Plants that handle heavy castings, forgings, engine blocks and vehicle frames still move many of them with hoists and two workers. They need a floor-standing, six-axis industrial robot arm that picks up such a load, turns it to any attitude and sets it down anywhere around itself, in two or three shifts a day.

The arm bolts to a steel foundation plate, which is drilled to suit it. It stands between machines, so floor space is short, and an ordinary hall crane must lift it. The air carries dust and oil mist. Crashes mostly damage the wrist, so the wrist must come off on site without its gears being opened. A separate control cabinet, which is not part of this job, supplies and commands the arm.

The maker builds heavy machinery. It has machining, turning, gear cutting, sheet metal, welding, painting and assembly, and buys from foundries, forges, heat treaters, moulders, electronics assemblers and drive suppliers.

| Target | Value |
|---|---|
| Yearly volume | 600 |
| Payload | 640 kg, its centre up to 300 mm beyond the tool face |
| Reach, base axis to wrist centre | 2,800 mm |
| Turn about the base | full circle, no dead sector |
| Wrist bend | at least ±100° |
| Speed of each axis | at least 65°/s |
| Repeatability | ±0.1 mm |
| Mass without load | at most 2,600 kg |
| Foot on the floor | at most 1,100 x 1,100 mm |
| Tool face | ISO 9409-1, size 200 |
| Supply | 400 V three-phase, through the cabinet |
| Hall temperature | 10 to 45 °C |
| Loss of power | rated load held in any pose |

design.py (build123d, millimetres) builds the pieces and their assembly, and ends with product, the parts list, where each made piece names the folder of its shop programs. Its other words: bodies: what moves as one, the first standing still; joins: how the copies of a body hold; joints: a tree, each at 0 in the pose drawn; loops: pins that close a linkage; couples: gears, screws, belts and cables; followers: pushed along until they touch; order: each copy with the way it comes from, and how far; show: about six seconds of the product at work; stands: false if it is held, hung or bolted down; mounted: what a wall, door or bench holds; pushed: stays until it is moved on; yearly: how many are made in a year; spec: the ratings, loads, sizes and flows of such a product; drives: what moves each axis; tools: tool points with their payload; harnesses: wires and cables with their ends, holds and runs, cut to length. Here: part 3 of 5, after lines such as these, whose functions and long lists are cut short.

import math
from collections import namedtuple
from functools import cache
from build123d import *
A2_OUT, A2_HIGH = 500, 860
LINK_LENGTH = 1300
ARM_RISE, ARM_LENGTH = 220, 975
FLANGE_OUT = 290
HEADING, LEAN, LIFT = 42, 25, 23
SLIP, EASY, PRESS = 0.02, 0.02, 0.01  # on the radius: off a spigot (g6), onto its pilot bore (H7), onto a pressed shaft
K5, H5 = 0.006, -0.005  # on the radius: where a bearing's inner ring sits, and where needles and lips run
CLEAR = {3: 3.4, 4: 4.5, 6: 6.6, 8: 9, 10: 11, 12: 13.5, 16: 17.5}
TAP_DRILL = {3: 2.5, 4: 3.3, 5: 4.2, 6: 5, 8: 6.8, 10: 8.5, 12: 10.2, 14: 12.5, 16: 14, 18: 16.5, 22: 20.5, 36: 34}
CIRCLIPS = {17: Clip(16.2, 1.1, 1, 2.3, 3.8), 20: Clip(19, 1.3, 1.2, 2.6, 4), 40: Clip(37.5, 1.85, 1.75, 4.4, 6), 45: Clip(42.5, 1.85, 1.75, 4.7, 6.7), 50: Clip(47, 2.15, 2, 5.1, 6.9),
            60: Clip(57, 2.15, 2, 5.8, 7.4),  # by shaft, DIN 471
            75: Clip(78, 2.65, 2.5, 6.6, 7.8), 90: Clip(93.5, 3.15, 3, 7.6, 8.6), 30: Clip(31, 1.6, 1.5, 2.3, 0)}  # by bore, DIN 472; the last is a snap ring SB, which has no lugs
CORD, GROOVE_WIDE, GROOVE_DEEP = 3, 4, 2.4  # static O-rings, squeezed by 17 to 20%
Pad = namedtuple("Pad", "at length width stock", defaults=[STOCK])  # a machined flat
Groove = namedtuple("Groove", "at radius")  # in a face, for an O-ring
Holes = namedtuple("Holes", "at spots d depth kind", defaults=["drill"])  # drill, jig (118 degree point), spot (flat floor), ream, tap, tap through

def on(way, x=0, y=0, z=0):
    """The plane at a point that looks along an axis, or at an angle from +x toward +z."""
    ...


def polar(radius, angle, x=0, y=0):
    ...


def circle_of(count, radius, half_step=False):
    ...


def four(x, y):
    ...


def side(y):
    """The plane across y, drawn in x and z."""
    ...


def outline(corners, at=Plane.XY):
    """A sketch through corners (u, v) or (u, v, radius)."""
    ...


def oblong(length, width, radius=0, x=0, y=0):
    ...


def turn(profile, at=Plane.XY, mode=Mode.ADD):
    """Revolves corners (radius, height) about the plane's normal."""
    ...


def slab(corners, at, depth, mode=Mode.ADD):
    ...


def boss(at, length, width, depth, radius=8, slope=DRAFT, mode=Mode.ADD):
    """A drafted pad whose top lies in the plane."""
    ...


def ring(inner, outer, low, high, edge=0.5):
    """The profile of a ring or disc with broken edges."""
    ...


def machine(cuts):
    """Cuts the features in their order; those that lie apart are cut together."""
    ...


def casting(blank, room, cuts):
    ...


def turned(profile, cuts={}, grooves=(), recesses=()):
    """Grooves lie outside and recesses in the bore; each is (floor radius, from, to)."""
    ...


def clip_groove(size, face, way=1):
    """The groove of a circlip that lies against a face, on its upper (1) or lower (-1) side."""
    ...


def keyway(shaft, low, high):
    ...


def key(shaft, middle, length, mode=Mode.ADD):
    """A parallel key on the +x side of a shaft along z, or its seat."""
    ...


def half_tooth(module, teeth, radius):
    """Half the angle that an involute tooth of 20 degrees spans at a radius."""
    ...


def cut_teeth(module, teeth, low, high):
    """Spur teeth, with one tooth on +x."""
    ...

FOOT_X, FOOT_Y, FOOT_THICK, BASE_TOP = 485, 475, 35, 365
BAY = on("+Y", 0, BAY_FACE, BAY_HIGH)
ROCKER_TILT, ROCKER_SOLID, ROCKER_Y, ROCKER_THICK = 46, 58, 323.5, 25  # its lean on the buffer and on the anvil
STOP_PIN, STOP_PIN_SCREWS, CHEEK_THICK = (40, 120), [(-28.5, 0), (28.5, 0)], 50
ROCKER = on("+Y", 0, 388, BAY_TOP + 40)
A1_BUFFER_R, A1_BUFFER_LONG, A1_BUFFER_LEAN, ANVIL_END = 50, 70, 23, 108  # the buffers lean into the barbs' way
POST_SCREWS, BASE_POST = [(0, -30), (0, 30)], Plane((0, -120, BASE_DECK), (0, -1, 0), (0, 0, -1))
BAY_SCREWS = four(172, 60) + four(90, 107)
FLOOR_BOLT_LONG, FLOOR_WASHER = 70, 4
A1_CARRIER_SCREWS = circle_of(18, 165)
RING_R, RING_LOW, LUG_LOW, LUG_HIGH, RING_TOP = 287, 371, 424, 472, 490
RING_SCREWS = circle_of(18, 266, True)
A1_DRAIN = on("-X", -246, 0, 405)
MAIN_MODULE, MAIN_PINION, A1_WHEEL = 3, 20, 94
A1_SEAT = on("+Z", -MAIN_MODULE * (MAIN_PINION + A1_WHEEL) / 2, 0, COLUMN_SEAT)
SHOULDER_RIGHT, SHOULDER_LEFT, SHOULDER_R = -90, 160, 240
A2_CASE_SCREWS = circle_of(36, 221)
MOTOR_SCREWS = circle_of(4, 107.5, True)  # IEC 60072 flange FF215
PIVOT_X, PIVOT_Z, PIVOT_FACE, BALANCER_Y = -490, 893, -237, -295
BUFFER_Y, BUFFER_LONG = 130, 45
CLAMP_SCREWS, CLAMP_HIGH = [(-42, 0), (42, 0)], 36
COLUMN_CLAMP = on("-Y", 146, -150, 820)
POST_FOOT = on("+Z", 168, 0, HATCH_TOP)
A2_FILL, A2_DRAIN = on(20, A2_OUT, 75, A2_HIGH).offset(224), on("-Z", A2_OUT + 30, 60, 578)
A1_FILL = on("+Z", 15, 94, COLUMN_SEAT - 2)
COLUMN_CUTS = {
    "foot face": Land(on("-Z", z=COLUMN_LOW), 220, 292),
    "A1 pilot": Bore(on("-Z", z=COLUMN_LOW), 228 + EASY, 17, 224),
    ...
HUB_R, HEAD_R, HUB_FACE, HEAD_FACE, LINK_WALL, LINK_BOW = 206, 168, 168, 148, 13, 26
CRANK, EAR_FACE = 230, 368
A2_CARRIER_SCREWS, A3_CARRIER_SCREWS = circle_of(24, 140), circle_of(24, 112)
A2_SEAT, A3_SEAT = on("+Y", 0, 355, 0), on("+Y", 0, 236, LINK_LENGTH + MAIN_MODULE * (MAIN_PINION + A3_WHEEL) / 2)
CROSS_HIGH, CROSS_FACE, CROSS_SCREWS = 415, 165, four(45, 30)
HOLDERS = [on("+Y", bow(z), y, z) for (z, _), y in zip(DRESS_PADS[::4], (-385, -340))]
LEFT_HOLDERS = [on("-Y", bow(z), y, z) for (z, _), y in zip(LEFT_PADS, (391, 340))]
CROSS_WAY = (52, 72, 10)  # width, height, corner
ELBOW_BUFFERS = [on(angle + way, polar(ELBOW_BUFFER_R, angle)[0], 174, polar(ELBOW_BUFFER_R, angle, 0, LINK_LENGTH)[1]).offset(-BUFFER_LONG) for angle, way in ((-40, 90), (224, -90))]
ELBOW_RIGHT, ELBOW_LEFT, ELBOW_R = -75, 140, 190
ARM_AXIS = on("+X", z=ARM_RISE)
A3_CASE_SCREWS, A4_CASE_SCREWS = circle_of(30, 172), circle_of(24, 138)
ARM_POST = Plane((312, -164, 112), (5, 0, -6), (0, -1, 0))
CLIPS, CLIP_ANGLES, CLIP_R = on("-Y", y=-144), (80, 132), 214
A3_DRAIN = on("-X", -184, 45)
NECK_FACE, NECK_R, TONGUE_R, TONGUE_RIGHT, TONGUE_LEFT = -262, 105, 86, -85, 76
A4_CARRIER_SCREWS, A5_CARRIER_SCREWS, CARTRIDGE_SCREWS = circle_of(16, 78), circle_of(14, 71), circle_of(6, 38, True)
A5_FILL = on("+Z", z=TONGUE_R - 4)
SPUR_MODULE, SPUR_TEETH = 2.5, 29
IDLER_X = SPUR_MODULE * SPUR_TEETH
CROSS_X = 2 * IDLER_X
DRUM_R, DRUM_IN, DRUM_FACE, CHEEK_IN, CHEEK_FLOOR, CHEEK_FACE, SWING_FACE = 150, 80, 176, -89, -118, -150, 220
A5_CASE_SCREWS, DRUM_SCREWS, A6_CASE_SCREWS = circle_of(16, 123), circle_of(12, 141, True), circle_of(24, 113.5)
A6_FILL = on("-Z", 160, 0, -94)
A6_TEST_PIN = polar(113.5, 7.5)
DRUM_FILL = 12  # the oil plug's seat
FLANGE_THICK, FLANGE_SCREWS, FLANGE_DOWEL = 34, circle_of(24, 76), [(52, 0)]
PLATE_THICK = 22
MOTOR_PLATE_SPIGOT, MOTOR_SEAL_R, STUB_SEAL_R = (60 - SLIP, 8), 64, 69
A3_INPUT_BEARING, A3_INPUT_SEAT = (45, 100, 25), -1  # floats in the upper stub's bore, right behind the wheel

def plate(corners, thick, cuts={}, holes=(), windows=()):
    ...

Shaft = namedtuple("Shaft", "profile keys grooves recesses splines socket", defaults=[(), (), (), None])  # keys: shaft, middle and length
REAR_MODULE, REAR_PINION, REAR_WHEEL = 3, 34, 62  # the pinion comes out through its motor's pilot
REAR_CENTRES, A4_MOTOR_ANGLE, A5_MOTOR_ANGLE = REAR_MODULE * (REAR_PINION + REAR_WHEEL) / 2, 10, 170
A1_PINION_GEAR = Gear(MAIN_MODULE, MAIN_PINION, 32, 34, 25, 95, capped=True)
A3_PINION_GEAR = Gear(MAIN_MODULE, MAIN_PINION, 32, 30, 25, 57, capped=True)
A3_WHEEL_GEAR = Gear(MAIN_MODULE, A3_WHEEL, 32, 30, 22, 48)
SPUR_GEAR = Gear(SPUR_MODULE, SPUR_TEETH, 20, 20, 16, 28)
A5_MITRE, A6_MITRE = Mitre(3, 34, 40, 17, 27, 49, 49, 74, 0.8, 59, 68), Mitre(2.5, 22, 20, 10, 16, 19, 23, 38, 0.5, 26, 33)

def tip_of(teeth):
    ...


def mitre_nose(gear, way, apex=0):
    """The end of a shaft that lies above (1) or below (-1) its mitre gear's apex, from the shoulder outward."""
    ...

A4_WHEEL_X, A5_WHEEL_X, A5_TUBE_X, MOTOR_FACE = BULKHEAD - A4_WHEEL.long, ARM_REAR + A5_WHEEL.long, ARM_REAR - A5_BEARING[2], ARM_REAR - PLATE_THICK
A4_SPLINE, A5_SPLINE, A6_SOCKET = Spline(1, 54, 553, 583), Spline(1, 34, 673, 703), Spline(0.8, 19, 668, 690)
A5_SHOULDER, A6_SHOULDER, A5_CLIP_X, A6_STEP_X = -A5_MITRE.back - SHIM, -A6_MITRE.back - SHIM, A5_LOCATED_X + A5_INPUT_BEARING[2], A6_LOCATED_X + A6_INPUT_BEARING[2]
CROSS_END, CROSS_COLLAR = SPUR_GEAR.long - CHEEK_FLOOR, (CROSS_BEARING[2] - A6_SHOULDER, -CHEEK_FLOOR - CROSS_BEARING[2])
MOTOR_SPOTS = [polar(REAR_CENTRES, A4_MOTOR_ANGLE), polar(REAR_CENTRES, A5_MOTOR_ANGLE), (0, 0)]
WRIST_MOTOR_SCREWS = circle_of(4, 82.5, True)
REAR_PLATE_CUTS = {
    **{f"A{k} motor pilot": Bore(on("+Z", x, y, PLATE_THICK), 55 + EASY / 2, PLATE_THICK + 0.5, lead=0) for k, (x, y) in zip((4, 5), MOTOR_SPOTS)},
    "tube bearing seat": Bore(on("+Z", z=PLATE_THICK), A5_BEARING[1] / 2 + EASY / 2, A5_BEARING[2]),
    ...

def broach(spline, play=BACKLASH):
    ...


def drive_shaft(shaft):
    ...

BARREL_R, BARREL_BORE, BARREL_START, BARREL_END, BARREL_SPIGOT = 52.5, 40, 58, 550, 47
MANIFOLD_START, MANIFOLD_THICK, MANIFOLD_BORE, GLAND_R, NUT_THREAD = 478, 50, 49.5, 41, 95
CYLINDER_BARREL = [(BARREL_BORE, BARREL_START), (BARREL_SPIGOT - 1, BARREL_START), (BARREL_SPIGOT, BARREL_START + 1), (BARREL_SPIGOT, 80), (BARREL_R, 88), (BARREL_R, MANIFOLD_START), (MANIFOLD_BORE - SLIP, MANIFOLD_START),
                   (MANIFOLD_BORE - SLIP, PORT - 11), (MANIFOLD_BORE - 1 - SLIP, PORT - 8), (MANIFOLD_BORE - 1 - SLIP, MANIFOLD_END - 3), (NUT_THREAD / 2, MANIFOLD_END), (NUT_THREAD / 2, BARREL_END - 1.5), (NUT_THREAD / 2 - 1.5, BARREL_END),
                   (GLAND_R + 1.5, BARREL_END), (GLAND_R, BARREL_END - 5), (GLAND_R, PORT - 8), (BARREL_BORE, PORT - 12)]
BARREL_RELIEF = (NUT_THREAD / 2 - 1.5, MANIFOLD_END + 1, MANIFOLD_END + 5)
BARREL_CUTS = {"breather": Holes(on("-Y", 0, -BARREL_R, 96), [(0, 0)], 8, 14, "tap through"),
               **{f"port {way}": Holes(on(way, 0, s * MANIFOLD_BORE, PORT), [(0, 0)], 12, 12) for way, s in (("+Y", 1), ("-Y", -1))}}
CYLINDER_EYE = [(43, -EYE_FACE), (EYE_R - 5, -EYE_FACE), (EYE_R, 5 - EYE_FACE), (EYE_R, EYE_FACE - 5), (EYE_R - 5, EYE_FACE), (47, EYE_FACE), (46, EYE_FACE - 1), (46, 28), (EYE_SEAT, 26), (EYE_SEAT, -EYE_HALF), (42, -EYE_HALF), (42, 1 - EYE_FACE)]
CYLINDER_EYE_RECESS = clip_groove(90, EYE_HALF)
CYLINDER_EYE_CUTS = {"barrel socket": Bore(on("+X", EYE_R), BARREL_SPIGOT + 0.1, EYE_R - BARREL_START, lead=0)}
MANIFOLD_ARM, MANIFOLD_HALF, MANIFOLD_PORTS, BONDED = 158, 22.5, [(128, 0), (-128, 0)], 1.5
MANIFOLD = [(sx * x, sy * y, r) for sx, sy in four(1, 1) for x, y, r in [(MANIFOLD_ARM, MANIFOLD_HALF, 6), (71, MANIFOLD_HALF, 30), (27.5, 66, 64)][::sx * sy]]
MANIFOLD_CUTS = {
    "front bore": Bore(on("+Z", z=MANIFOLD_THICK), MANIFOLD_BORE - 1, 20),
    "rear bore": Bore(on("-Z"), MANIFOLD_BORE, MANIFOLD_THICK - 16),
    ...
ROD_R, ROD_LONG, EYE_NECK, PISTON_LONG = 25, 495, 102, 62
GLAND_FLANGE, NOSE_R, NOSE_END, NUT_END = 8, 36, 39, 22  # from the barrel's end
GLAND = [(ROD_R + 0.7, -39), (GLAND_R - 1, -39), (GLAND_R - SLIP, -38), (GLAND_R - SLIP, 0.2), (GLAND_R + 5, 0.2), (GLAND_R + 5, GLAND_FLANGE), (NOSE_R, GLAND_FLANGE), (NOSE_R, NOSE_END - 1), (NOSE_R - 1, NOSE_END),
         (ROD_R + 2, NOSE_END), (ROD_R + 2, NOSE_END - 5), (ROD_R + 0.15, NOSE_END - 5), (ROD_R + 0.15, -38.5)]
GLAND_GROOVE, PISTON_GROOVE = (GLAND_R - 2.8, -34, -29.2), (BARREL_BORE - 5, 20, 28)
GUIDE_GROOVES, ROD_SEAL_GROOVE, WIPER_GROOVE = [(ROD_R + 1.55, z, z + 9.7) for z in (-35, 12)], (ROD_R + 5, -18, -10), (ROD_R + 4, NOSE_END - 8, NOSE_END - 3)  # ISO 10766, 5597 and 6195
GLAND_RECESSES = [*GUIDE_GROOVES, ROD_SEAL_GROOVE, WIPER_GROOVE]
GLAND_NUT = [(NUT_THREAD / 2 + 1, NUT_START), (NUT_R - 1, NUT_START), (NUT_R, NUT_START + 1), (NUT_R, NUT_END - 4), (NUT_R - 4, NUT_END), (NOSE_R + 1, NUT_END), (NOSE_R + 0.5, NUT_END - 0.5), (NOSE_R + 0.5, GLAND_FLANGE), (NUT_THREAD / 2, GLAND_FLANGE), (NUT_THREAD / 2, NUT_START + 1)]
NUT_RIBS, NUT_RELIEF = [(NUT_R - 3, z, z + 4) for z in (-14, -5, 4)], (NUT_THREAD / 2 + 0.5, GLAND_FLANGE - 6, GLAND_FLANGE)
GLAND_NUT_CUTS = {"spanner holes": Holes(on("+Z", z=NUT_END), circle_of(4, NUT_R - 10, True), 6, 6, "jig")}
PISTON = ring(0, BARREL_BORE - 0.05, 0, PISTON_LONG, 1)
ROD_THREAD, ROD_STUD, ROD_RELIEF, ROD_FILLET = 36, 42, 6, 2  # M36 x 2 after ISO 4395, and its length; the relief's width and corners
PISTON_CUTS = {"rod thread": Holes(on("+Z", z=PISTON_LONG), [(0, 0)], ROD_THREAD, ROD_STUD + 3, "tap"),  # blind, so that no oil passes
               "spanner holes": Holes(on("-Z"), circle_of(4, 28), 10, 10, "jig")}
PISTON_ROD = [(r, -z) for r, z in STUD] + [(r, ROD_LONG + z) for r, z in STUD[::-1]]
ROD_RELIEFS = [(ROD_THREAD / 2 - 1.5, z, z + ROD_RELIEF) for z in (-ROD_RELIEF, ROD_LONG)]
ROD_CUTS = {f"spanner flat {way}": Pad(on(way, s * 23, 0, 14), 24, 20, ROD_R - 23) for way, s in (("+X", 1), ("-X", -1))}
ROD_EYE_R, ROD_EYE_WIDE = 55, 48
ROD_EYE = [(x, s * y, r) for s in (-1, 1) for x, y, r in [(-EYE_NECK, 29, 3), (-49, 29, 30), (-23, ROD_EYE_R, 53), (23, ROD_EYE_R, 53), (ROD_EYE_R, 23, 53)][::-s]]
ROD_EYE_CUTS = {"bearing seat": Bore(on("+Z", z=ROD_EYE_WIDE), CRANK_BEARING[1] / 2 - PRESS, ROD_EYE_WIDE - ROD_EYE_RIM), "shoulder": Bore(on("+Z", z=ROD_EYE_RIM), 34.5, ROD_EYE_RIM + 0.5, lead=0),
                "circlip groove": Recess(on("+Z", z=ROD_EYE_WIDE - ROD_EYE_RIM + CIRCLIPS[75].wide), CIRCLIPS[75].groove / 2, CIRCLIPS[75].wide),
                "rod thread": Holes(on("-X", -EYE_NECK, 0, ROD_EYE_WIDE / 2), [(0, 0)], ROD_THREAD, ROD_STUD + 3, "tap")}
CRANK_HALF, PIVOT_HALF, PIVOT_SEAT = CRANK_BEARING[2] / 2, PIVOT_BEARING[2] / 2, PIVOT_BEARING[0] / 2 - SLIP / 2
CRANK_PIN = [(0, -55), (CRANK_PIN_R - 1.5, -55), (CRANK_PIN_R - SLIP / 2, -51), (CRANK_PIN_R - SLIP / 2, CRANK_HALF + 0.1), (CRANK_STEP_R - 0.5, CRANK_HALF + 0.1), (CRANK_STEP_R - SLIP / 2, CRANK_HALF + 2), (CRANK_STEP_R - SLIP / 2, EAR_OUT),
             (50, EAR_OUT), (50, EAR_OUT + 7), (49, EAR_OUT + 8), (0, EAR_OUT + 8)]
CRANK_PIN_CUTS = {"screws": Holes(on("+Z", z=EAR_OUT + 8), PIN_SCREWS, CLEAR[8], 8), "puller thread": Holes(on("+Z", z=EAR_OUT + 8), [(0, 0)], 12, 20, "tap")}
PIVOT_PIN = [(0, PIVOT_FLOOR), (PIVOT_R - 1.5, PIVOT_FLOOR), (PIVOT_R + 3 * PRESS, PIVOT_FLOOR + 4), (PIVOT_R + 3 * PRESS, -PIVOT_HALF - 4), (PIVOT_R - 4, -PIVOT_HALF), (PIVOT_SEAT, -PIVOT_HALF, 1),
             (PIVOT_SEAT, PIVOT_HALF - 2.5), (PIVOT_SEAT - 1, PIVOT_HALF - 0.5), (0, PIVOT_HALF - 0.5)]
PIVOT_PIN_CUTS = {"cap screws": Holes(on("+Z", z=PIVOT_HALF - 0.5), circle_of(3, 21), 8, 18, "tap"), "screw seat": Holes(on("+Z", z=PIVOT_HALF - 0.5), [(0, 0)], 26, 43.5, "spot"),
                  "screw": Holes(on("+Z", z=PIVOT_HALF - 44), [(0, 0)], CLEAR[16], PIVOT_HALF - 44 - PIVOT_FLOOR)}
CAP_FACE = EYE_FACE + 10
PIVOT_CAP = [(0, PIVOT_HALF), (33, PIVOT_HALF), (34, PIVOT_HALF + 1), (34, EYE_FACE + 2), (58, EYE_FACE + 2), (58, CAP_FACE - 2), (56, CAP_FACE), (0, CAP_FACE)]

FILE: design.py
PIVOT_CAP_CUTS = {"screws": Holes(on("+Z", z=CAP_FACE), PIVOT_PIN_CUTS["cap screws"].spots, CLEAR[8], CAP_FACE - PIVOT_HALF)}


def make_cylinder_barrel():
    return turned(CYLINDER_BARREL, BARREL_CUTS, [BARREL_RELIEF])


def make_cylinder_eye():
    return turned(CYLINDER_EYE, CYLINDER_EYE_CUTS, recesses=[CYLINDER_EYE_RECESS])


def make_manifold():
    return plate(MANIFOLD, MANIFOLD_THICK, MANIFOLD_CUTS)


def make_gland():
    return turned(GLAND, grooves=[GLAND_GROOVE], recesses=GLAND_RECESSES)


def make_gland_nut():
    return turned(GLAND_NUT, GLAND_NUT_CUTS, NUT_RIBS, [NUT_RELIEF])


def make_piston():
    return turned(PISTON, PISTON_CUTS, [PISTON_GROOVE])


def make_piston_rod():
    with BuildPart() as part:
        turn(PISTON_ROD)
        for floor, low, high in ROD_RELIEFS:
            turn([(floor, low, ROD_FILLET), (ROD_R, low), (ROD_R, high), (floor, high, ROD_FILLET)], mode=Mode.SUBTRACT)
        machine(ROD_CUTS)
    return part.part


def make_rod_eye():
    return plate(ROD_EYE, ROD_EYE_WIDE, ROD_EYE_CUTS)


def make_crank_pin():
    return turned(CRANK_PIN, CRANK_PIN_CUTS)


def make_pivot_pin():
    return turned(PIVOT_PIN, PIVOT_PIN_CUTS)


def make_pivot_cap():
    return turned(PIVOT_CAP, PIVOT_CAP_CUTS)


# ---------------------------------------------------------------- cable ways and connector module
DUCT, DUCT_WALL, DUCT_FLANGE_THICK = (60, 80, 8), 4, 8  # width, height, corner
DUCT_SHIM = 1  # the duct goes in last, with shims picked from 0.5, 0.8, 1 and 1.5 to fill the gap, so that it doesn't strain the links
DUCT_FLANGE, DUCT_WINDOW, DUCT_HALF = oblong(112, 92, 8), oblong(50, 70, 6), CROSS_FACE - DUCT_SHIM - DUCT_FLANGE_THICK
DUCT_HOLES = [(CROSS_SCREWS, CLEAR[8])]
PANEL, PANEL_THICK = oblong(374, 238, 8), 3  # the connector module
BOARD, BOARD_THICK, BOARD_X, BOARD_SCREWS, SPACER = (96, 150), 1.6, -86, four(43, 70) + [(43, 0), (-43, 0)], 12
BOARD_PLUGS = [(22, y) for y in range(-56, 37, 18)] + [(27, 56)]
DATA_NETS = ["+24V_IN", "GND", "RS485_A", "RS485_B", "SCREEN"]
POST_SPOT, DATA_SOCKET = (33, -15), (-22, -10)  # the screens' post stands between the motor cables' ends and the board's box
MOTOR_SOCKETS, MODULE_PITCH = [(75, 0), (135, 0)], 14.7  # for the main motors; for the wrist motors and all brakes
EARTHS = [(x - 48, 82) for x, _ in MOTOR_SOCKETS]
# A cast box on a gasket shuts the board and the data socket off from the bay. The resolver cables enter, plugs and all, by a window, which a split frame seals round them.
BOX_X, BOX_ROOM, BOX_FLANGE, BOX_RIM, BOX_WALL, BOX_HIGH = -71, (132, 156, 5), (168, 184, 14), 6, 4, 58  # length, width, corner
BOX_SCREWS = four(78.5, 78) + four(78.5, 26) + four(26, 87.5)
GASKET_THICK, GASKET_SQUEEZE, ENTRY_THICK, RESOLVER_CABLE = 2, 0.4, 17, 5.6
ENTRY_Y = (BOARD_PLUGS[0][1] + BOARD_PLUGS[5][1]) / 2
ENTRY, ENTRY_WAYS = on("+Z", BOARD_X - BOX_X + BOARD_PLUGS[0][0], ENTRY_Y, BOX_HIGH + 3), [(0, y - ENTRY_Y) for _, y in BOARD_PLUGS[:6]]
SOCKET_SCREWS = four(16, 65)  # size 24B bulkhead housing
PANEL_HOLES = [(BAY_SCREWS, CLEAR[6]), ([DATA_SOCKET], 20.4)]
PANEL_WINDOWS = [oblong(36, 113, 3, *spot) for spot in MOTOR_SOCKETS]
BOX_CUTS = {"entry face": Pad(ENTRY, 56, 152, 2), "joint face": Pad(on("-Z"), BOX_FLANGE[0] + 4, BOX_FLANGE[1] + 4, 2),
            "screws": Holes(on("-Z"), BOX_SCREWS, CLEAR[4], BOX_RIM), "entry screws": Holes(ENTRY, SOCKET_SCREWS, 4, BOX_WALL + 3, "tap through")}
PANEL_CUTS = {
    "board spacers": Holes(on("+Z", BOARD_X, 0, PANEL_THICK), BOARD_SCREWS, 3, PANEL_THICK, "tap through"),
    "socket screws": Holes(on("+Z", z=PANEL_THICK), [(x + u, y + v) for x, y in MOTOR_SOCKETS for u, v in SOCKET_SCREWS], 4, PANEL_THICK, "tap through"),
    "box screws": Holes(on("-Z", BOX_X), BOX_SCREWS, 4, PANEL_THICK, "tap through"),
    "post and earth screws": Holes(on("+Z", z=PANEL_THICK), [(POST_SPOT[0], POST_SPOT[1] + v) for _, v in POST_SCREWS] + EARTHS, CLEAR[8], PANEL_THICK),
}
POST_THICK, POST_WIDE, POST_TOE, POST_BEND = 5, 110, 18, 6
Post = namedtuple("Post", "back high clamp slant")  # from the foot's screws to the upright; its height; the clamp's height and slant
CLAMP_POST, COLUMN_POST, CONDUIT_BRACKET = Post(CLAMP_HIGH + BASE_POST.origin.Y, 193, 175, 0), Post(CLAMP_HIGH - POST_FOOT.origin.X, 54, 32, 0), Post(-42, 124, 80, -30)
SCREEN_POST = Post(-20, 215, 175, 0)
CLIP_THREAD = Holes(on("+X", SCREEN_POST.back + POST_THICK, 0, 200), [(0, 0)], 8, POST_THICK, "tap through")


def post_cuts(post):
    return {"foot screws": Holes(on("+Z", z=POST_THICK), POST_SCREWS, CLEAR[8], POST_THICK),
            "clamp screws": Holes(Plane((post.back, 0, post.clamp), (0, *polar(1, post.slant)), (-1, 0, 0)), CLAMP_SCREWS, 8, POST_THICK, "tap through"), **({"clip thread": CLIP_THREAD} if post is SCREEN_POST else {})}


def resolver_nets(axis):
    return [f"EXC{(axis + 1) // 2}_P", f"EXC{(axis + 1) // 2}_N", f"SIN{axis}_P", f"SIN{axis}_N", f"COS{axis}_P", f"COS{axis}_N", f"TEMP{axis}", "GND", "SCREEN"]


def make_cross_tube():
    with BuildPart() as part:
        with BuildSketch():
            RectangleRounded(*DUCT)
            offset(amount=-DUCT_WALL, mode=Mode.SUBTRACT)
        extrude(amount=DUCT_HALF, both=True)
    return part.part


def make_cross_flange():
    return plate(DUCT_FLANGE, DUCT_FLANGE_THICK, holes=DUCT_HOLES, windows=[DUCT_WINDOW])


def make_cross_shim():
    return plate(DUCT_FLANGE, DUCT_SHIM, holes=DUCT_HOLES, windows=[DUCT_WINDOW])


def make_connector_plate():
    return plate(PANEL, PANEL_THICK, PANEL_CUTS, PANEL_HOLES, PANEL_WINDOWS)


@cache
def board_box_blank():
    length, width, corner = BOX_ROOM
    with BuildPart() as part:
        boss(on("+Z", z=BOX_RIM), *BOX_FLANGE[:2], BOX_RIM + 2, BOX_FLANGE[2])
        boss(on("+Z", z=BOX_HIGH), length + 5, width + 5, BOX_HIGH, corner + 2.5)
        boss(ENTRY.offset(2), 50, 138, 8, 4)
    return part.part


@cache
def board_box_room():
    with BuildPart() as part:
        boss(on("+Z", z=BOX_HIGH - BOX_WALL), BOX_ROOM[0] - 3, BOX_ROOM[1] - 3, BOX_HIGH + 20, BOX_ROOM[2] - 2)
        boss(ENTRY.offset(20), 36, 112, 32, 3)
    return part.part


def make_board_box():
    return casting(board_box_blank(), board_box_room(), BOX_CUTS)


def make_board_box_gasket():
    return plate(oblong(*BOX_FLANGE), GASKET_THICK, holes=[(BOX_SCREWS, CLEAR[4])], windows=[oblong(*BOX_ROOM)])


def angle_bracket(post):
    inner = post.back + POST_THICK
    with BuildPart() as part:
        slab([(POST_TOE, 0), (POST_TOE, POST_THICK), (inner, POST_THICK, POST_BEND), (inner, post.high), (post.back, post.high), (post.back, 0, POST_BEND + POST_THICK)], side(POST_WIDE / 2), POST_WIDE)
        machine(post_cuts(post))
    return part.part


def make_clamp_post():
    return angle_bracket(CLAMP_POST)


def make_screen_post():
    return angle_bracket(SCREEN_POST)


def make_column_post():
    return angle_bracket(COLUMN_POST)


def make_conduit_bracket():
    return angle_bracket(CONDUIT_BRACKET)


def make_resolver_board():
    return plate(oblong(*BOARD), BOARD_THICK, holes=[(BOARD_SCREWS, 3.2)])


# ---------------------------------------------------------------- bought: reducers
# z runs from the output face into the unit. case: its outside; bolts: screws, thread, and the tapped depth or 0 for through holes.
Reducer = namedtuple("Reducer", "ratio spigot radius long hollow socket case flange case_bolts carrier_bolts")
REDUCERS = {
    1: Reducer(45, (110, 10), 195, 160, 45, (70, 55), [(222, 30), (222, 105), (232, 105), (232, 125), (RING_R, 125), (RING_R, 145), (228, 145), (228, 160)], (125, 145), (RING_SCREWS, 16), (A1_CARRIER_SCREWS, 16, 30)),
    2: Reducer(292, (100, 9), 165, 260, 0, (18, 190), [(203, 4), (203, 50), (238, 50), (238, 78), (200, 78), (200, 98), (192, 98), (192, 256)], (50, 78), (A2_CASE_SCREWS, 12), (A2_CARRIER_SCREWS, 16, 34)),
    3: Reducer(169, (80, 9), 128, 216, 0, (18, 176), [(158, 4), (158, 48), (188, 48), (188, 73), (155, 73), (155, 91), (147, 91), (147, 221), (17, 221), (17, 217)], (48, 73), (A3_CASE_SCREWS, 12), (A3_CARRIER_SCREWS, 12, 26)),
    4: Reducer(129, (56, 5.9), 98, 130, 37, (38, 55), [(109, 18), (109, 56), (118, 56), (118, 66), (149, 66), (149, 88), (118, 88), (118, 101), (112, 101), (112, 130)], (66, 88), (A4_CASE_SCREWS, 10), (A4_CARRIER_SCREWS, 12, 0)),
    5: Reducer(141, (56, 8), 84, 90, 28.05, (28, 50), [(112, 8), (112, 64), (133, 64), (133, 84), (98, 84), (98, 98), (28.1, 98), (28.1, 93)], (64, 84), (A5_CASE_SCREWS, 10), (A5_CARRIER_SCREWS, 12, 0)),
    6: Reducer(141, (40, 5), 88, 58, 0, (18, 40), [(102, 4), (102, 16), (124, 16), (124, 36), (102, 36), (102, 59)], (16, 36), (A6_CASE_SCREWS, 8), (FLANGE_SCREWS, 8, 20)),
}
CASE_SEALS = {"A1 lower": (1, 232, 114), "A1 upper": (1, 228, 153), "A2": (2, 200, 88), "A3": (3, 155, 82), "A5": (5, 112, 52), "A6": (6, 102, 47)}  # O-rings on the cases' spigots: axis, radius, height
A3_ANVIL_SEAT = on("-Z", z=5 - REDUCERS[3].spigot[1])  # a drift of 20 backs the A3 input through its carrier while bearing and wheel are pressed on; the way is then plugged

A3_ANVIL_WAY = {"plug seat": Holes(A3_ANVIL_SEAT.offset(5), [(0, 0)], 30, 5, "spot"), "plug": Holes(A3_ANVIL_SEAT, [(0, 0)], 22, 14, "tap"),
                "way": Holes(A3_ANVIL_SEAT, [(0, 0)], TAP_DRILL[22], REDUCERS[3].long - REDUCERS[3].socket[1] - A3_ANVIL_SEAT.origin.Z)}
A2_END_FLOAT = 2  # between the A2 input and the shoulder of its motor's shaft
A5_SCREW_SINK, A3_WHEEL_END, A6_APEX = 10, HEAD_FACE + A3_SEAT.origin.Y - 10, FLANGE_OUT - FLANGE_THICK - CROSS_X


def carrier_holes(axis):
    spots, size, depth = REDUCERS[axis].carrier_bolts
    grip = REDUCERS[axis].long - A5_SCREW_SINK * (axis == 5)
    return Holes(on("-Z"), spots, size, depth, "tap") if depth else Holes(on("+Z", z=grip), spots, CLEAR[size], grip)


def case_holes(axis):
    (spots, size), (low, high) = REDUCERS[axis].case_bolts, REDUCERS[axis].flange
    return Holes(on("-Z", z=low), spots, CLEAR[size], high - low + 0.01, "spot")


def raceway(unit, play):
    """The pair of main bearings between carrier and case, drawn as one rib."""
    low, high = unit.long * 0.35 - play, unit.long * 0.75 + play
    return [(unit.radius + play, low), (unit.radius + 7 + play, low), (unit.radius + 7 + play, high), (unit.radius + play, high)]


def input_bearing(unit, play):
    """The bearing of the input in the carrier, drawn as a collar."""
    radius, floor = unit.socket[0] + play, unit.long - unit.socket[1] + 0.05
    return [(radius + 3, floor - play), (radius + 3, floor + 12 + play), (radius, floor + 12 + play)]


def make_reducer_carrier(axis):
    unit = REDUCERS[axis]
    pilot, proud = unit.spigot
    front = [(unit.hollow, -proud), (pilot - 1, -proud), (pilot - SLIP, 1 - proud), (pilot - SLIP, 0), (unit.radius, 0)]
    back = [(unit.radius, unit.long), (unit.socket[0] + 0.05, unit.long), *input_bearing(unit, 0.05)[::-1], (unit.hollow, unit.long - unit.socket[1])]
    more = {3: A3_ANVIL_WAY, 5: {"screw seats": Holes(on("+Z", z=unit.long), A5_CARRIER_SCREWS, 20, A5_SCREW_SINK, "spot")}, 6: {"dowel": Holes(on("-Z"), FLANGE_DOWEL, 8, 10, "ream")}}
    return turned(front + raceway(unit, 0) + back, {"screws": carrier_holes(axis), **more.get(axis, {})})


def make_reducer_case(axis):
    unit = REDUCERS[axis]
    inside = [(unit.radius + 0.05, unit.case[0][1]), *raceway(unit, 0.05), (unit.radius + 0.05, unit.case[-1][1])]
    more = {5: {"access": Holes(on("+Z", z=unit.case[-2][1]), A5_CARRIER_SCREWS, 20, 6, "spot")}, 6: {"test pin": case_holes(6)._replace(spots=[A6_TEST_PIN], d=8)}}
    grooves = [(r - GROOVE_DEEP, z - GROOVE_WIDE / 2, z + GROOVE_WIDE / 2) for owner, r, z in CASE_SEALS.values() if owner == axis]
    return turned([(r - SLIP, z) for r, z in unit.case] + inside[::-1], {"screws": case_holes(axis), **more.get(axis, {})}, grooves)


def splined_input(corners, nose):
    return drive_shaft(Shaft([*corners, *nose.corners, (0, nose.corners[-1][1])], [], nose.grooves, splines=[nose.spline]))


def make_reducer_input(axis):
    unit = REDUCERS[axis]
    radius, floor = unit.socket[0], unit.long - unit.socket[1] + 0.05
    collar, waist = input_bearing(unit, 0), [(radius, floor + 30), (radius - 2, floor + 36)]  # the long inputs run clear of their carriers, and flex
    with BuildPart() as part:
        if axis == 1:
            tip = MAIN_MODULE * (A1_WHEEL / 2 + 1)
            turn([(47, floor), *collar, (radius, 165), (tip, 165), (tip, 195), (47, 195)])
            cut_teeth(MAIN_MODULE, A1_WHEEL, 164, 196)
        elif axis == 2:
            end = HUB_FACE + A2_SEAT.origin.Y + PLATE_THICK - 5 - A2_END_FLOAT
            turn([(0, floor), *collar, *waist, (radius - 2, end - 80), (25, end - 70), (25, end - 1.5), (24, end), (16.03, end), (16.03, end - 56), (0, end - 56)])
            keyway(32, end - 56, end)
        elif axis == 3:
            seat, step, end = 2 * HEAD_FACE + A3_INPUT_SEAT, A3_WHEEL_END - A3_WHEEL_GEAR.long, A3_WHEEL_END
            journal, (groove, low, high) = A3_INPUT_BEARING[0] / 2 + K5, clip_groove(45, seat + A3_INPUT_BEARING[2])
            turn([(0, floor), *collar, *waist, (radius - 2, seat - 30), (27, seat - 6), (27, seat), (journal, seat), (journal, low), (groove, low), (groove, high), (journal, high), (journal, step - 1), (journal - 1, step),
                  (16 + PRESS, step), (16 + PRESS, end - 1), (15, end), (0, end)])
            key(32, (step + end) / 2, 40)
        elif axis == 4:
            socket = A4_SPLINE._replace(start=ARM_LENGTH + NECK_FACE - A4_SPLINE.end - 2, end=ARM_LENGTH + NECK_FACE - A4_SPLINE.start)
            turn([(23, floor), *collar, (radius, socket.end), (29, socket.end), (26, socket.end - 3), (26, socket.start), (23, socket.start)])
            broach(socket)
        elif axis == 5:
            add(splined_input([(0, unit.case[-2][1]), (radius, unit.case[-2][1]), *collar[::-1], (radius, floor), (radius, -A5_SHOULDER - TONGUE_LEFT)], mitre_nose(A5_MITRE, 1, -TONGUE_LEFT)))
        else:
            add(splined_input([(0, floor), *collar, (radius, A6_APEX + A6_SHOULDER)], mitre_nose(A6_MITRE, -1, A6_APEX)))
    return part.part


def make_mitre_gear(gear):
    """The cones' apex is the origin, and one tooth lies on +x."""
    cone, root = gear.module * gear.teeth / math.sqrt(2), -1.25 * gear.module
    toe = 1 - gear.wide / cone
    spot = lambda height, share=1: (share * (cone + height) / math.sqrt(2), share * (cone - height) / math.sqrt(2))
    heights = [root, -0.6 * gear.module, 0, 0.55 * gear.module, 1.2 * gear.module]
    gap = lambda h: 180 / gear.teeth - math.sqrt(2) * half_tooth(gear.module, gear.teeth * math.sqrt(2), cone + h)
    section = lambda share: Wire.make_polygon([(*polar(spot(h, share)[0], way * gap(h)), spot(h, share)[1]) for way in (1, -1) for h in heights[::way]])
    space = Solid.make_loft([section(toe - 0.02), section(1.02)], ruled=True)
    heel, front, bore = spot(root - 3), spot(root - 0.5, toe), gear.bore / 2 + EASY / 2
    spline = mitre_nose(gear, 1).spline._replace(end=gear.splined + 1)
    minor, snout = tip_of(spline) - 2 * gear.fine, [(gear.hub - 2, gear.front), (gear.hub - 2, gear.web)] * (gear.web > gear.front)
    with BuildPart() as part:
        turn([(minor, gear.front), *snout, (front[0] - 1, gear.web), front, spot(gear.module, toe), spot(gear.module), heel, (gear.hub, heel[1]), (gear.hub, gear.back),
              (bore + 0.3, gear.back), (bore, gear.back - 0.3), (bore, gear.seat - 1), (bore + 0.3, gear.seat - 1), (bore + 0.3, spline.end), (minor, spline.end)])
        add([space.moved(Rot(0, 0, (k + 0.5) * 360 / gear.teeth)) for k in range(gear.teeth)], mode=Mode.SUBTRACT)
        broach(spline, EASY)
    return part.part


# ---------------------------------------------------------------- bought: servo motors
# The flange's face is z = 0 and the shaft points to +z; the sockets stand on the +x side.
Motor = namedtuple("Motor", "side notch flange pilot screws hole stator brake cap rotor plug")
MAIN_MOTOR = Motor(190, 62, 18, 90, MOTOR_SCREWS, CLEAR[12], 230, 300, 330, 58, 20)
WRIST_MOTOR = Motor(140, 46, 14, 55, WRIST_MOTOR_SCREWS, CLEAR[10], 165, 215, 240, 40, 13)


def motor_frame(motor, less=0):
    half, notch = motor.side / 2 - less, motor.notch - less / 2
    return [(*polar(math.hypot(u, v), math.degrees(math.atan2(v, u)) + angle), r) for angle in (0, 90, 180, 270) for u, v, r in ((half, notch - 4, 6), (notch, notch, 12), (notch - 4, half, 6))]


def motor_sockets(motor):
    """The mouths of the power and the resolver socket, which look toward the flange."""
    return [(motor.side / 2 + motor.plug + 6, 26, 55 - motor.brake), (motor.side / 2 + 19, -26, 55 - motor.brake)]


def make_motor_stator(motor):
    with BuildPart() as part:
        slab(motor_frame(motor), on("-Z"), motor.stator)
        with BuildSketch():
            RectangleRounded(motor.side, motor.side, motor.side / 7)
            with Locations(*motor.screws):
                Circle(motor.hole / 2, mode=Mode.SUBTRACT)
        extrude(amount=-motor.flange)
        turn(ring(0, motor.pilot - SLIP, -1, 3.5))
        turn([(0, 4), (20.03, 4), (20.03, -30), (motor.rotor + 1, -30), (motor.rotor + 1, 20 - motor.stator), (20.03, 20 - motor.stator), (20.03, -motor.stator), (0, -motor.stator)], mode=Mode.SUBTRACT)
        if motor is WRIST_MOTOR:
            machine({"O-ring groove": Groove(Plane.XY, MOTOR_SEAL_R)})
    return part.part


def make_motor_rotor(motor):
    disc, tail = -motor.stator - 12, 8 - motor.cap
    nose = [(20, 5), (16 + PRESS, 5), (16 + PRESS, 57), (15, 58), (0, 58)] if motor is MAIN_MOTOR else [(20, 0), (10, 0), (10, -38), (0, -38)]
    with BuildPart() as part:
        turn([(0, tail), (20, tail), (20, disc - 8), (motor.rotor, disc - 8), (motor.rotor, disc), (20, disc), (20, 20.1 - motor.stator), (motor.rotor, 20.1 - motor.stator), (motor.rotor, -30.1), (20, -30.1), *nose])
        key(32, 31, 45) if motor is MAIN_MOTOR else keyway(20, -38, 0)
    return part.part


def make_motor_brake(motor):
    with BuildPart() as part:
        slab(motor_frame(motor), on("-Z", z=-motor.stator), motor.brake - motor.stator)
        turn([(0, -motor.stator), (motor.rotor + 2, -motor.stator), (motor.rotor + 2, -motor.stator - 20.3), (21, -motor.stator - 20.3), (21, -motor.brake), (0, -motor.brake)], mode=Mode.SUBTRACT)
        for (x, y, z), radius in zip(motor_sockets(motor), (motor.plug, 13)):
            turn([(0, -50), (radius, -50, 8), (radius, 0), (0, 0)], on("+Z", x, y, z))
            slab(oblong(22, 26, 3, y, z - 30), on("+X", motor.side / 2 - 1), x - motor.side / 2)
    return part.part


def make_motor_resolver(motor):
    with BuildPart() as part:
        loft([outline(motor_frame(motor, less), on("+Z", z=-z)) for less, z in ((0, motor.brake), (14, motor.cap))], ruled=True)
        turn(ring(0, 20.5, 6 - motor.cap, 1 - motor.brake), mode=Mode.SUBTRACT)
    return part.part


# ---------------------------------------------------------------- bought: standard parts
@cache
def make_screw(d, length):
    head, socket = {3: (5.5, 2.5), 4: (7, 3), 6: (10, 5), 8: (13, 6), 10: (16, 8), 12: (18, 10), 16: (24, 14)}[d]
    with BuildPart() as part:
        turn([(0, -length), (d / 2 - 0.4, -length), (d / 2, 0.4 - length), (d / 2, 0), (head / 2, 0), (head / 2, 0.9 * d), (head / 2 - 0.1 * d, d), (0, d)])
        slab(circle_of(6, socket / math.sqrt(3)), on("-Z", z=d), 0.55 * d, Mode.SUBTRACT)
    return part.part


def hexagon(flats, low, high, mode=Mode.ADD):
    slab(circle_of(6, flats / math.sqrt(3)), on("+Z", z=low), high - low, mode)


def make_floor_bolt():
    with BuildPart() as part:
        turn([(0, -FLOOR_BOLT_LONG), (11.4, -FLOOR_BOLT_LONG), (12, 0.6 - FLOOR_BOLT_LONG), (12, 0), (0, 0)])
        hexagon(36, 0, 15)
    return part.part


def make_nut():
    with BuildPart() as part:
        hexagon(13, 0, 6.8)
        Hole(4)
    return part.part


def socket_head(profile, flats, depth):
    top = max(z for _, z, *_ in profile)
    with BuildPart() as part:
        turn(profile)
        hexagon(flats, top - depth, top, Mode.SUBTRACT)
    return part.part


def ball_track(bore, outside, width, play):
    """The inner ring's groove, or the row of balls or rollers in it, drawn square."""
    rim, deep = bore / 2 + (outside - bore) / 6 + play, (outside - bore) / 20
    return [(rim, 0.7 * width - play), (rim - deep, 0.7 * width - play), (rim - deep, 0.3 * width + play), (rim, 0.3 * width + play)]


def make_inner_ring(bore, outside, width):
    corners = ring(bore / 2, bore / 2 + (outside - bore) / 6, 0, width, 0.3)
    return turned(corners[:2] + ball_track(bore, outside, width, 0)[::-1] + corners[2:])


def make_outer_ring(bore, outside, width):
    """With the rolling elements and their recessed shields."""
    inner, land, outer = bore / 2 + (outside - bore) / 6 + 0.02, outside / 2 - (outside - bore) / 9, outside / 2
    return turned([(inner, 0.6), (land, 0.6), (land, 0), (outer - 0.3, 0), (outer, 0.3), (outer, width - 0.3), (outer - 0.3, width), (land, width), (land, width - 0.6), (inner, width - 0.6), *ball_track(bore, outside, width, 0.02)])


def make_ball(bore, outside, wide, narrow, sphere):
    with BuildPart() as part:
        turn(ring(bore / 2, outside / 2, -wide / 2, wide / 2, 1))
        Sphere(sphere / 2, mode=Mode.INTERSECT)
    return part.part


def make_ball_seat(bore, outside, wide, narrow, sphere):
    with BuildPart() as part:
        turn(ring(bore / 2, outside / 2, -narrow / 2, narrow / 2))
        Sphere(sphere / 2 + 0.02, mode=Mode.SUBTRACT)
    return part.part


def make_needle_cup(bore, outside, width):
    return turned(ring(bore / 2 + 0.015, outside / 2, 0, width))


def make_guide_ring():
    with BuildPart() as part:
        turn(ring(ROD_R + 0.03, GUIDE_GROOVES[0][0], 0, 9.5, 0.2))
        slab(oblong(ROD_R, 2.5, x=ROD_R), Plane.XY, 10, Mode.SUBTRACT)
    return part.part


def make_circlip(size):
    """Its gap lies on -x."""
    clip, gap = CIRCLIPS[size], size / 12
    out, shift = math.copysign(1, size - clip.groove), 0.275 * clip.band * bool(clip.lug)
    rims = [(0, clip.groove / 2), (out * shift, clip.groove / 2 + out * (clip.band - shift))]
    with BuildPart() as part:
        with BuildSketch():
            for (x, radius), mode in zip(sorted(rims, key=lambda rim: -rim[1]), (Mode.ADD, Mode.SUBTRACT)):
                with Locations((x, 0)):
                    Circle(radius, mode=mode)
            if clip.lug:
                eye = clip.groove / 2 + out * (clip.lug + 0.2) / 2
                with Locations(*[polar(eye, 180 + way * math.degrees((gap / 2 + 0.3 * clip.lug) / eye)) for way in (1, -1)]):
                    Circle((clip.lug - 0.2) / 2)
                    Circle(clip.lug / 5, mode=Mode.SUBTRACT)
            with Locations((-size / 2, 0)):
                Rectangle(size / 2, gap, mode=Mode.SUBTRACT)
        extrude(amount=clip.thick)
    return part.part


def make_gap_seal(bore, outside, width):
    return turned(ring(bore / 2, outside / 2 + 4 * PRESS, 0, width))


def make_lip_seal(bore, outside, width):
    inner, outer = bore / 2, outside / 2 + 4 * PRESS
    return turned([(inner + 1, 0), (outer, 0), (outer, width), (outer - 1.5, width), (outer - 1.5, 2), (inner + 2.5, 2), (inner + 2, width - 1), (inner, width - 1), (inner, width - 3)])


def make_o_ring(radius, cord=CORD):
    with BuildPart() as part:
        Torus(radius, cord / 2)
    return part.part


def make_key(shaft, length):
    with BuildPart() as part:
        key(shaft, 0, length)
    return part.part


def make_diamond_pin():
    with BuildPart() as part:
        turn([(0, -0.3), (3.5, -0.3), (4 + PRESS, 0.2), (4 + PRESS, 12), (3.97, 12), (3.97, 21.7), (3.5, 22.2), (0, 22.2)])  # shut in between the ends of both reamed holes
        for x in (-4, 4):
            slab(oblong(6, 10, x=x), on("+Z", z=12), 11, Mode.SUBTRACT)
    return part.part


def make_gauge():
    with BuildPart() as part:
        turn([(0, -13), (9, -13), (9, 0), (7, 0), (7, 30), (0, 30)])
        hexagon(24, 0, 12)
        turn(ring(0, 26, -12, 16, 2), on("-Y", z=46))
    return part.part


def make_gauge_cartridge(reach):
    """With its pin drawn in and its cap on."""
    with BuildPart() as part:
        turn([(0, -reach), (2, 1.5 - reach), (2, 4 - reach), (4, 4 - reach), (4, -8), (5, -8), (5, 0), (7, 0), (7, 7), (8.5, 7), (8.5, 19, 1.5), (0, 19)])
        hexagon(15, 0, 6)
    return part.part


def make_grommet():
    with BuildPart() as part:
        with BuildSketch():
            RectangleRounded(*CROSS_WAY)
            offset(amount=-2.5, mode=Mode.SUBTRACT)
        extrude(amount=85)
    return part.part


def make_bellows():
    folds, cuff = [(NOSE_R + 5 - 0.7 * k - 7 * (k % 2), 20 + 5.5 * k) for k in range(10)], BELLOWS_LONG - 7
    return turned([(NOSE_R, 0), (NOSE_R + 3, 0), (NOSE_R + 3, 16), *[(r + 2, z) for r, z in folds], (ROD_R + 3, cuff), (ROD_R + 3, BELLOWS_LONG), (ROD_R + 0.3, BELLOWS_LONG), (ROD_R + 0.3, cuff), *folds[::-1], (NOSE_R, 16)])


def make_clamp(bore, tapped=False):
    with BuildPart() as part:
        slab([(-52, 0), (52, 0), (52, 30, 3), (34, 30), (34, CLAMP_HIGH + 34, 19), (-34, CLAMP_HIGH + 34, 19), (-34, 30), (-52, 30, 3)], side(15), 30)
        turn([(0, -16), (bore / 2 + 3, -16), (bore / 2, -12), (bore / 2, 12), (bore / 2 + 3, 16), (0, 16)], on("+Y", z=CLAMP_HIGH), Mode.SUBTRACT)
        with Locations(*CLAMP_SCREWS):
            Hole((8 if tapped else CLEAR[8]) / 2)
    return part.part


def make_clip(bore):
    with BuildPart() as part:
        turn([(0, -10), (4, -10), (4, 0), (7, 0), (7, CLIP_HIGH - bore / 2 - 1), (0, CLIP_HIGH - bore / 2 - 1)])
        turn(ring(bore / 2, bore / 2 + 4, -8, 8), on("+Y", z=CLIP_HIGH))
    return part.part


def make_power_socket():
    with BuildPart() as part:
        add(plate(oblong(44, 140, 4), 5, holes=[(SOCKET_SCREWS, CLEAR[4])]))
        slab(oblong(43, 120, 5), Plane.XY, 29)
        slab(oblong(34, 110, 2), on("-Z"), 20)
        slab(oblong(35, 112, 2), on("-Z", z=29), 12, Mode.SUBTRACT)
    return part.part


def make_cable_entry():
    return plate(oblong(46, 142, 4), ENTRY_THICK, holes=[(SOCKET_SCREWS, CLEAR[4]), (ENTRY_WAYS, RESOLVER_CABLE)])


BUNDLE, POWER_BUNDLE, SIGNAL_BUNDLE, MOTOR_BUNDLE, CONDUIT, WRIST_BUNDLE, CLIP_HIGH = 42, 38, 16, 21, 55, 24, 24
CHEEK_BEARING, BELLOWS_LONG = (90, 115, 13), 82
ACCUMULATOR = [(0, -13), (9, -13), (9, 0), (19, 0), (19, 22), (27, 22), (66, 60, 64), (66, 91), (67.5, 93), (67.5, 97), (66, 99), (66, 130, 64), (27, 168, 30), (13, 168), (13, 180), (0, 180)]
A1_BUFFER = [(0, -22), (8, -22), (8, 0), (A1_BUFFER_R, 0), (A1_BUFFER_R, A1_BUFFER_LONG, 3), (0, A1_BUFFER_LONG)]
RETAINING_SCREW = [(0, -10), (4, -10), (4, 0), (12, 0), (12, 2), (7, 2), (7, 6.4, 3), (0, 6.4)]
BREATHER = [(0, -8), (4, -8), (4, 0), (6.5, 0), (6.5, 5), (4.5, 14), (0, 14)]
BUFFER = [(0, -18), (5, -18), (5, 0), (24, 0), (23, BUFFER_LONG, 5), (0, BUFFER_LONG)]
OIL_PLUG = [(0, -12), (11, -12), (11, 0), (13.5, 0), (13.5, 4, 1), (0, 4)]
FILL_VALVE = [(0, -11), (7, -11), (7, 0), (11, 0), (11, 14), (13, 14), (13, 38, 4), (0, 38)]
SAFETY_VALVE = [(0, -11), (7, -11), (7, 0), (11, 0), (11, 18), (8, 18), (8, 36, 2), (0, 36)]
PORT_PLUG = [(0, -11), (7, -11), (7, 0), (11, 0), (11, 5, 1), (0, 5)]
FLOOR_PIN = [(0, -55), (11.5, -55), (12.5 + 2 * PRESS, -52), (12.5 + 2 * PRESS, 0), (20, 0), (20, 18, 3), (0, 18)]  # its end goes into the foundation plate
PULL_DOWEL = [(0, -STOP_PIN[1]), (STOP_PIN[0] / 2 - 1, -STOP_PIN[1]), (STOP_PIN[0] / 2, 4 - STOP_PIN[1]), (STOP_PIN[0] / 2, -0.5), (STOP_PIN[0] / 2 - 0.5, 0), (10, 0), (10, -30), (0, -36)]
DATA_SOCKET_BODY = [(0, -18), (10, -18), (10, 0), (15, 0), (15, 4), (11.5, 4), (11.5, 24), (9, 24), (9, 10), (0, 10)]

# ---------------------------------------------------------------- where things stand
BASE = Pos(0, 0, FLOOR_BOLT_LONG - FLOOR_WASHER - FOOT_THICK + 2)  # the face of the foundation; z = 0 is at the tips of the bolts in it
COLUMN = BASE * Rot(0, 0, HEADING - 90)
LINKS = COLUMN * Pos(A2_OUT, 0, A2_HIGH) * Rot(0, -LEAN, 0)
ARM = LINKS * Pos(0, 0, LINK_LENGTH) * Rot(0, LEAN - LIFT, 0)
WRIST = ARM * Pos(ARM_LENGTH, 0, ARM_RISE)


def at(frame, way, x=0, y=0, z=0):
    return frame * on(way, x, y, z).location


def spin(angle):
    return Rot(0, 0, angle)


def up(z):
    return Pos(0, 0, z)


def seats(frame, holes, grip=0):
    """Where the heads of screws bear, grip above the holes' mouths."""
    return [frame * holes.at.location * Pos(x, y, grip) for x, y in holes.spots]


def meshed(angle, toward, teeth, mate):
    """The turn that lets a gear mesh with one that stands at angle."""
    return toward + 180 + 180 / mate + (toward - angle) * teeth / mate


def case_seal(name):
    axis, radius, height = CASE_SEALS[name]
    return CASE[axis] * up(height) * make_o_ring(radius - 1)


FLIP = Rot(180, 0, 0)
GEARBOX = {1: BASE * up(BASE_TOP), 2: at(LINKS, "+Y", y=-HUB_FACE), 3: at(LINKS, "+Y", 0, -HEAD_FACE, LINK_LENGTH), 4: at(WRIST, "-X", NECK_FACE), 5: at(WRIST, "+Y", y=TONGUE_LEFT), 6: at(WRIST, "-X", FLANGE_OUT - FLANGE_THICK)}
CASE = {**GEARBOX, 1: COLUMN * up(BASE_TOP), 2: at(COLUMN, "+Y", A2_OUT, -HUB_FACE, A2_HIGH), 3: at(ARM, "+Y", y=-HEAD_FACE)}
SHAFTS = ARM * ARM_AXIS.location
REAR, INPUTS = SHAFTS * up(MOTOR_FACE), at(WRIST, "+X")
MAIN_MOTORS = [COLUMN * Plane(A1_SEAT.offset(PLATE_THICK).origin, (-1, 0, 0), (0, 0, -1)).location,
               *[LINKS * Plane(seat.offset(PLATE_THICK).origin, (-1, 0, s), (0, -1, 0)).location for seat, s in ((A2_SEAT, 1), (A3_SEAT, 0))]]
MAIN_ROTORS = [MAIN_MOTORS[0] * spin(180 / MAIN_PINION), MAIN_MOTORS[1], MAIN_MOTORS[2] * spin(180 / MAIN_PINION)]
PINIONS = [MAIN_ROTORS[0] * up(A1_PINION_GEAR.long + 5) * FLIP, MAIN_ROTORS[2] * up(A3_PINION_GEAR.long + 5) * FLIP]
WRIST_MOTORS = [REAR * Pos(*spot) * spin(-90) for spot in MOTOR_SPOTS]
PINION_SHAFTS = [SHAFTS * Pos(*spot) * spin(meshed(0, angle, REAR_WHEEL, REAR_PINION)) for spot, angle in zip(MOTOR_SPOTS, (A4_MOTOR_ANGLE, A5_MOTOR_ANGLE))]
SUPPORTS = [at(COLUMN, "-Y", A2_OUT, SHOULDER_LEFT, A2_HIGH), at(ARM, "-Y", y=ELBOW_LEFT)]
STUBS = [at(LINKS, "+Y", y=HUB_FACE), at(LINKS, "+Y", 0, HEAD_FACE, LINK_LENGTH)]
A5_TURN, FIRST_TURN = 180 / A5_MITRE.teeth, 180 / A6_MITRE.teeth
IDLER_TURN = meshed(FIRST_TURN, 0, SPUR_TEETH, SPUR_TEETH)
SECOND_TURN = meshed(IDLER_TURN, 0, SPUR_TEETH, SPUR_TEETH)
CROSS_SHAFTS = [at(WRIST, "-Y") * spin(FIRST_TURN), at(WRIST, "-Y", CROSS_X) * spin(SECOND_TURN)]
CARTRIDGES = [at(WRIST, "-Y", x, TONGUE_RIGHT) for x in (0, CROSS_X)]
IDLER = at(WRIST, "-Y", IDLER_X) * up(CROSS_END - SPUR_GEAR.wide) * spin(IDLER_TURN)
A3_SUN, A6_SUN = GEARBOX[3] * spin(-90), GEARBOX[6] * spin(FIRST_TURN + SECOND_TURN)
A5_MITRES, A6_MITRES = [at(WRIST, "-X"), at(WRIST, "+Y") * spin(A5_TURN)], [at(WRIST, "-X"), *CROSS_SHAFTS, A6_SUN * up(A6_APEX) * FLIP]
FLANGE = at(WRIST, "+X", FLANGE_OUT)
REACH_X, REACH_Z = polar(CRANK, 180 + LEAN, A2_OUT - PIVOT_X, A2_HIGH - PIVOT_Z)
SPAN = math.hypot(REACH_X, REACH_Z)
BALANCER = COLUMN * Pos(PIVOT_X, BALANCER_Y, PIVOT_Z) * Rot(0, -math.degrees(math.atan2(REACH_Z, REACH_X)), 0)
BARREL = at(BALANCER, "+X")
ROD = BARREL * up(SPAN - EYE_NECK - ROD_LONG)
EYES = [at(COLUMN, "-Y", PIVOT_X, BALANCER_Y, PIVOT_Z), at(LINKS, "-Y", -CRANK, BALANCER_Y)]
YOKE, GLAND_AT = BARREL * up(MANIFOLD_START) * spin(90), BARREL * up(BARREL_END)
PORTS = seats(YOKE, MANIFOLD_CUTS["front ports"], BONDED) + seats(YOKE, MANIFOLD_CUTS["rear ports"], BONDED)
VALVES = [seats(YOKE, MANIFOLD_CUTS[name], BONDED)[0] for name in ("end port +X", "fill port", "end port -X")]
ROCKER_AT = at(BASE, "+Y", 0, ROCKER_Y, ROCKER.origin.Z) * spin(180 + ROCKER_TILT)
MODULE = BASE * BAY.location
BOARD_AT = MODULE * Pos(BOARD_X, 0, -SPACER) * FLIP
BOX = MODULE * Pos(BOX_X, 0, GASKET_SQUEEZE - GASKET_THICK) * FLIP
POSTS = [MODULE * Pos(*POST_SPOT) * FLIP * spin(180), BASE * BASE_POST.location]
TOP_POST, BRACKET = COLUMN * POST_FOOT.location, ARM * ARM_POST.location
SCREEN_CLAMP, *BUNDLE_CLAMPS, ARM_CLAMP = [frame * post_cuts(post)["clamp screws"].at.location for frame, post in zip((*POSTS, TOP_POST, BRACKET), (SCREEN_POST, CLAMP_POST, COLUMN_POST, CONDUIT_BRACKET))]
CONDUIT_CLAMPS, SIGNAL_CLIP = [COLUMN * COLUMN_CLAMP.location, ARM_CLAMP], POSTS[0] * CLIP_THREAD.at.location
CABLE_HOLDERS = [LINKS * plane.location for plane in LEFT_HOLDERS]
CONDUIT_HOLDERS = [LINKS * plane.location for plane in HOLDERS]
ARM_CLIPS = [ARM * CLIPS.location * spin(angle) * Pos(CLIP_R, 0) for angle in CLIP_ANGLES]
OIL_PORTS = [*[COLUMN * p.location for p in (A1_FILL, A2_FILL, A2_DRAIN)], ARM * A3_DRAIN.location, WRIST * A5_FILL.location, WRIST * A6_FILL.location, at(WRIST, "+Y", y=DRUM_FACE + DRUM_FILL),
             COLUMN * A1_DRAIN.location, *seats(REAR, REAR_PLATE_CUTS["filler and drain"]), GEARBOX[3] * A3_ANVIL_SEAT.location]
BUFFERS = [*seats(COLUMN, COLUMN_CUTS["front buffer threads"]), *[LINKS * plane.location for plane in ELBOW_BUFFERS], *seats(COLUMN, COLUMN_CUTS["rear buffer threads"])]
MOTOR_SEALS = [motor * up(PLATE_THICK - GROOVE_DEEP / 2) for motor in MAIN_MOTORS] + [motor * up(-GROOVE_DEEP / 2) for motor in WRIST_MOTORS]
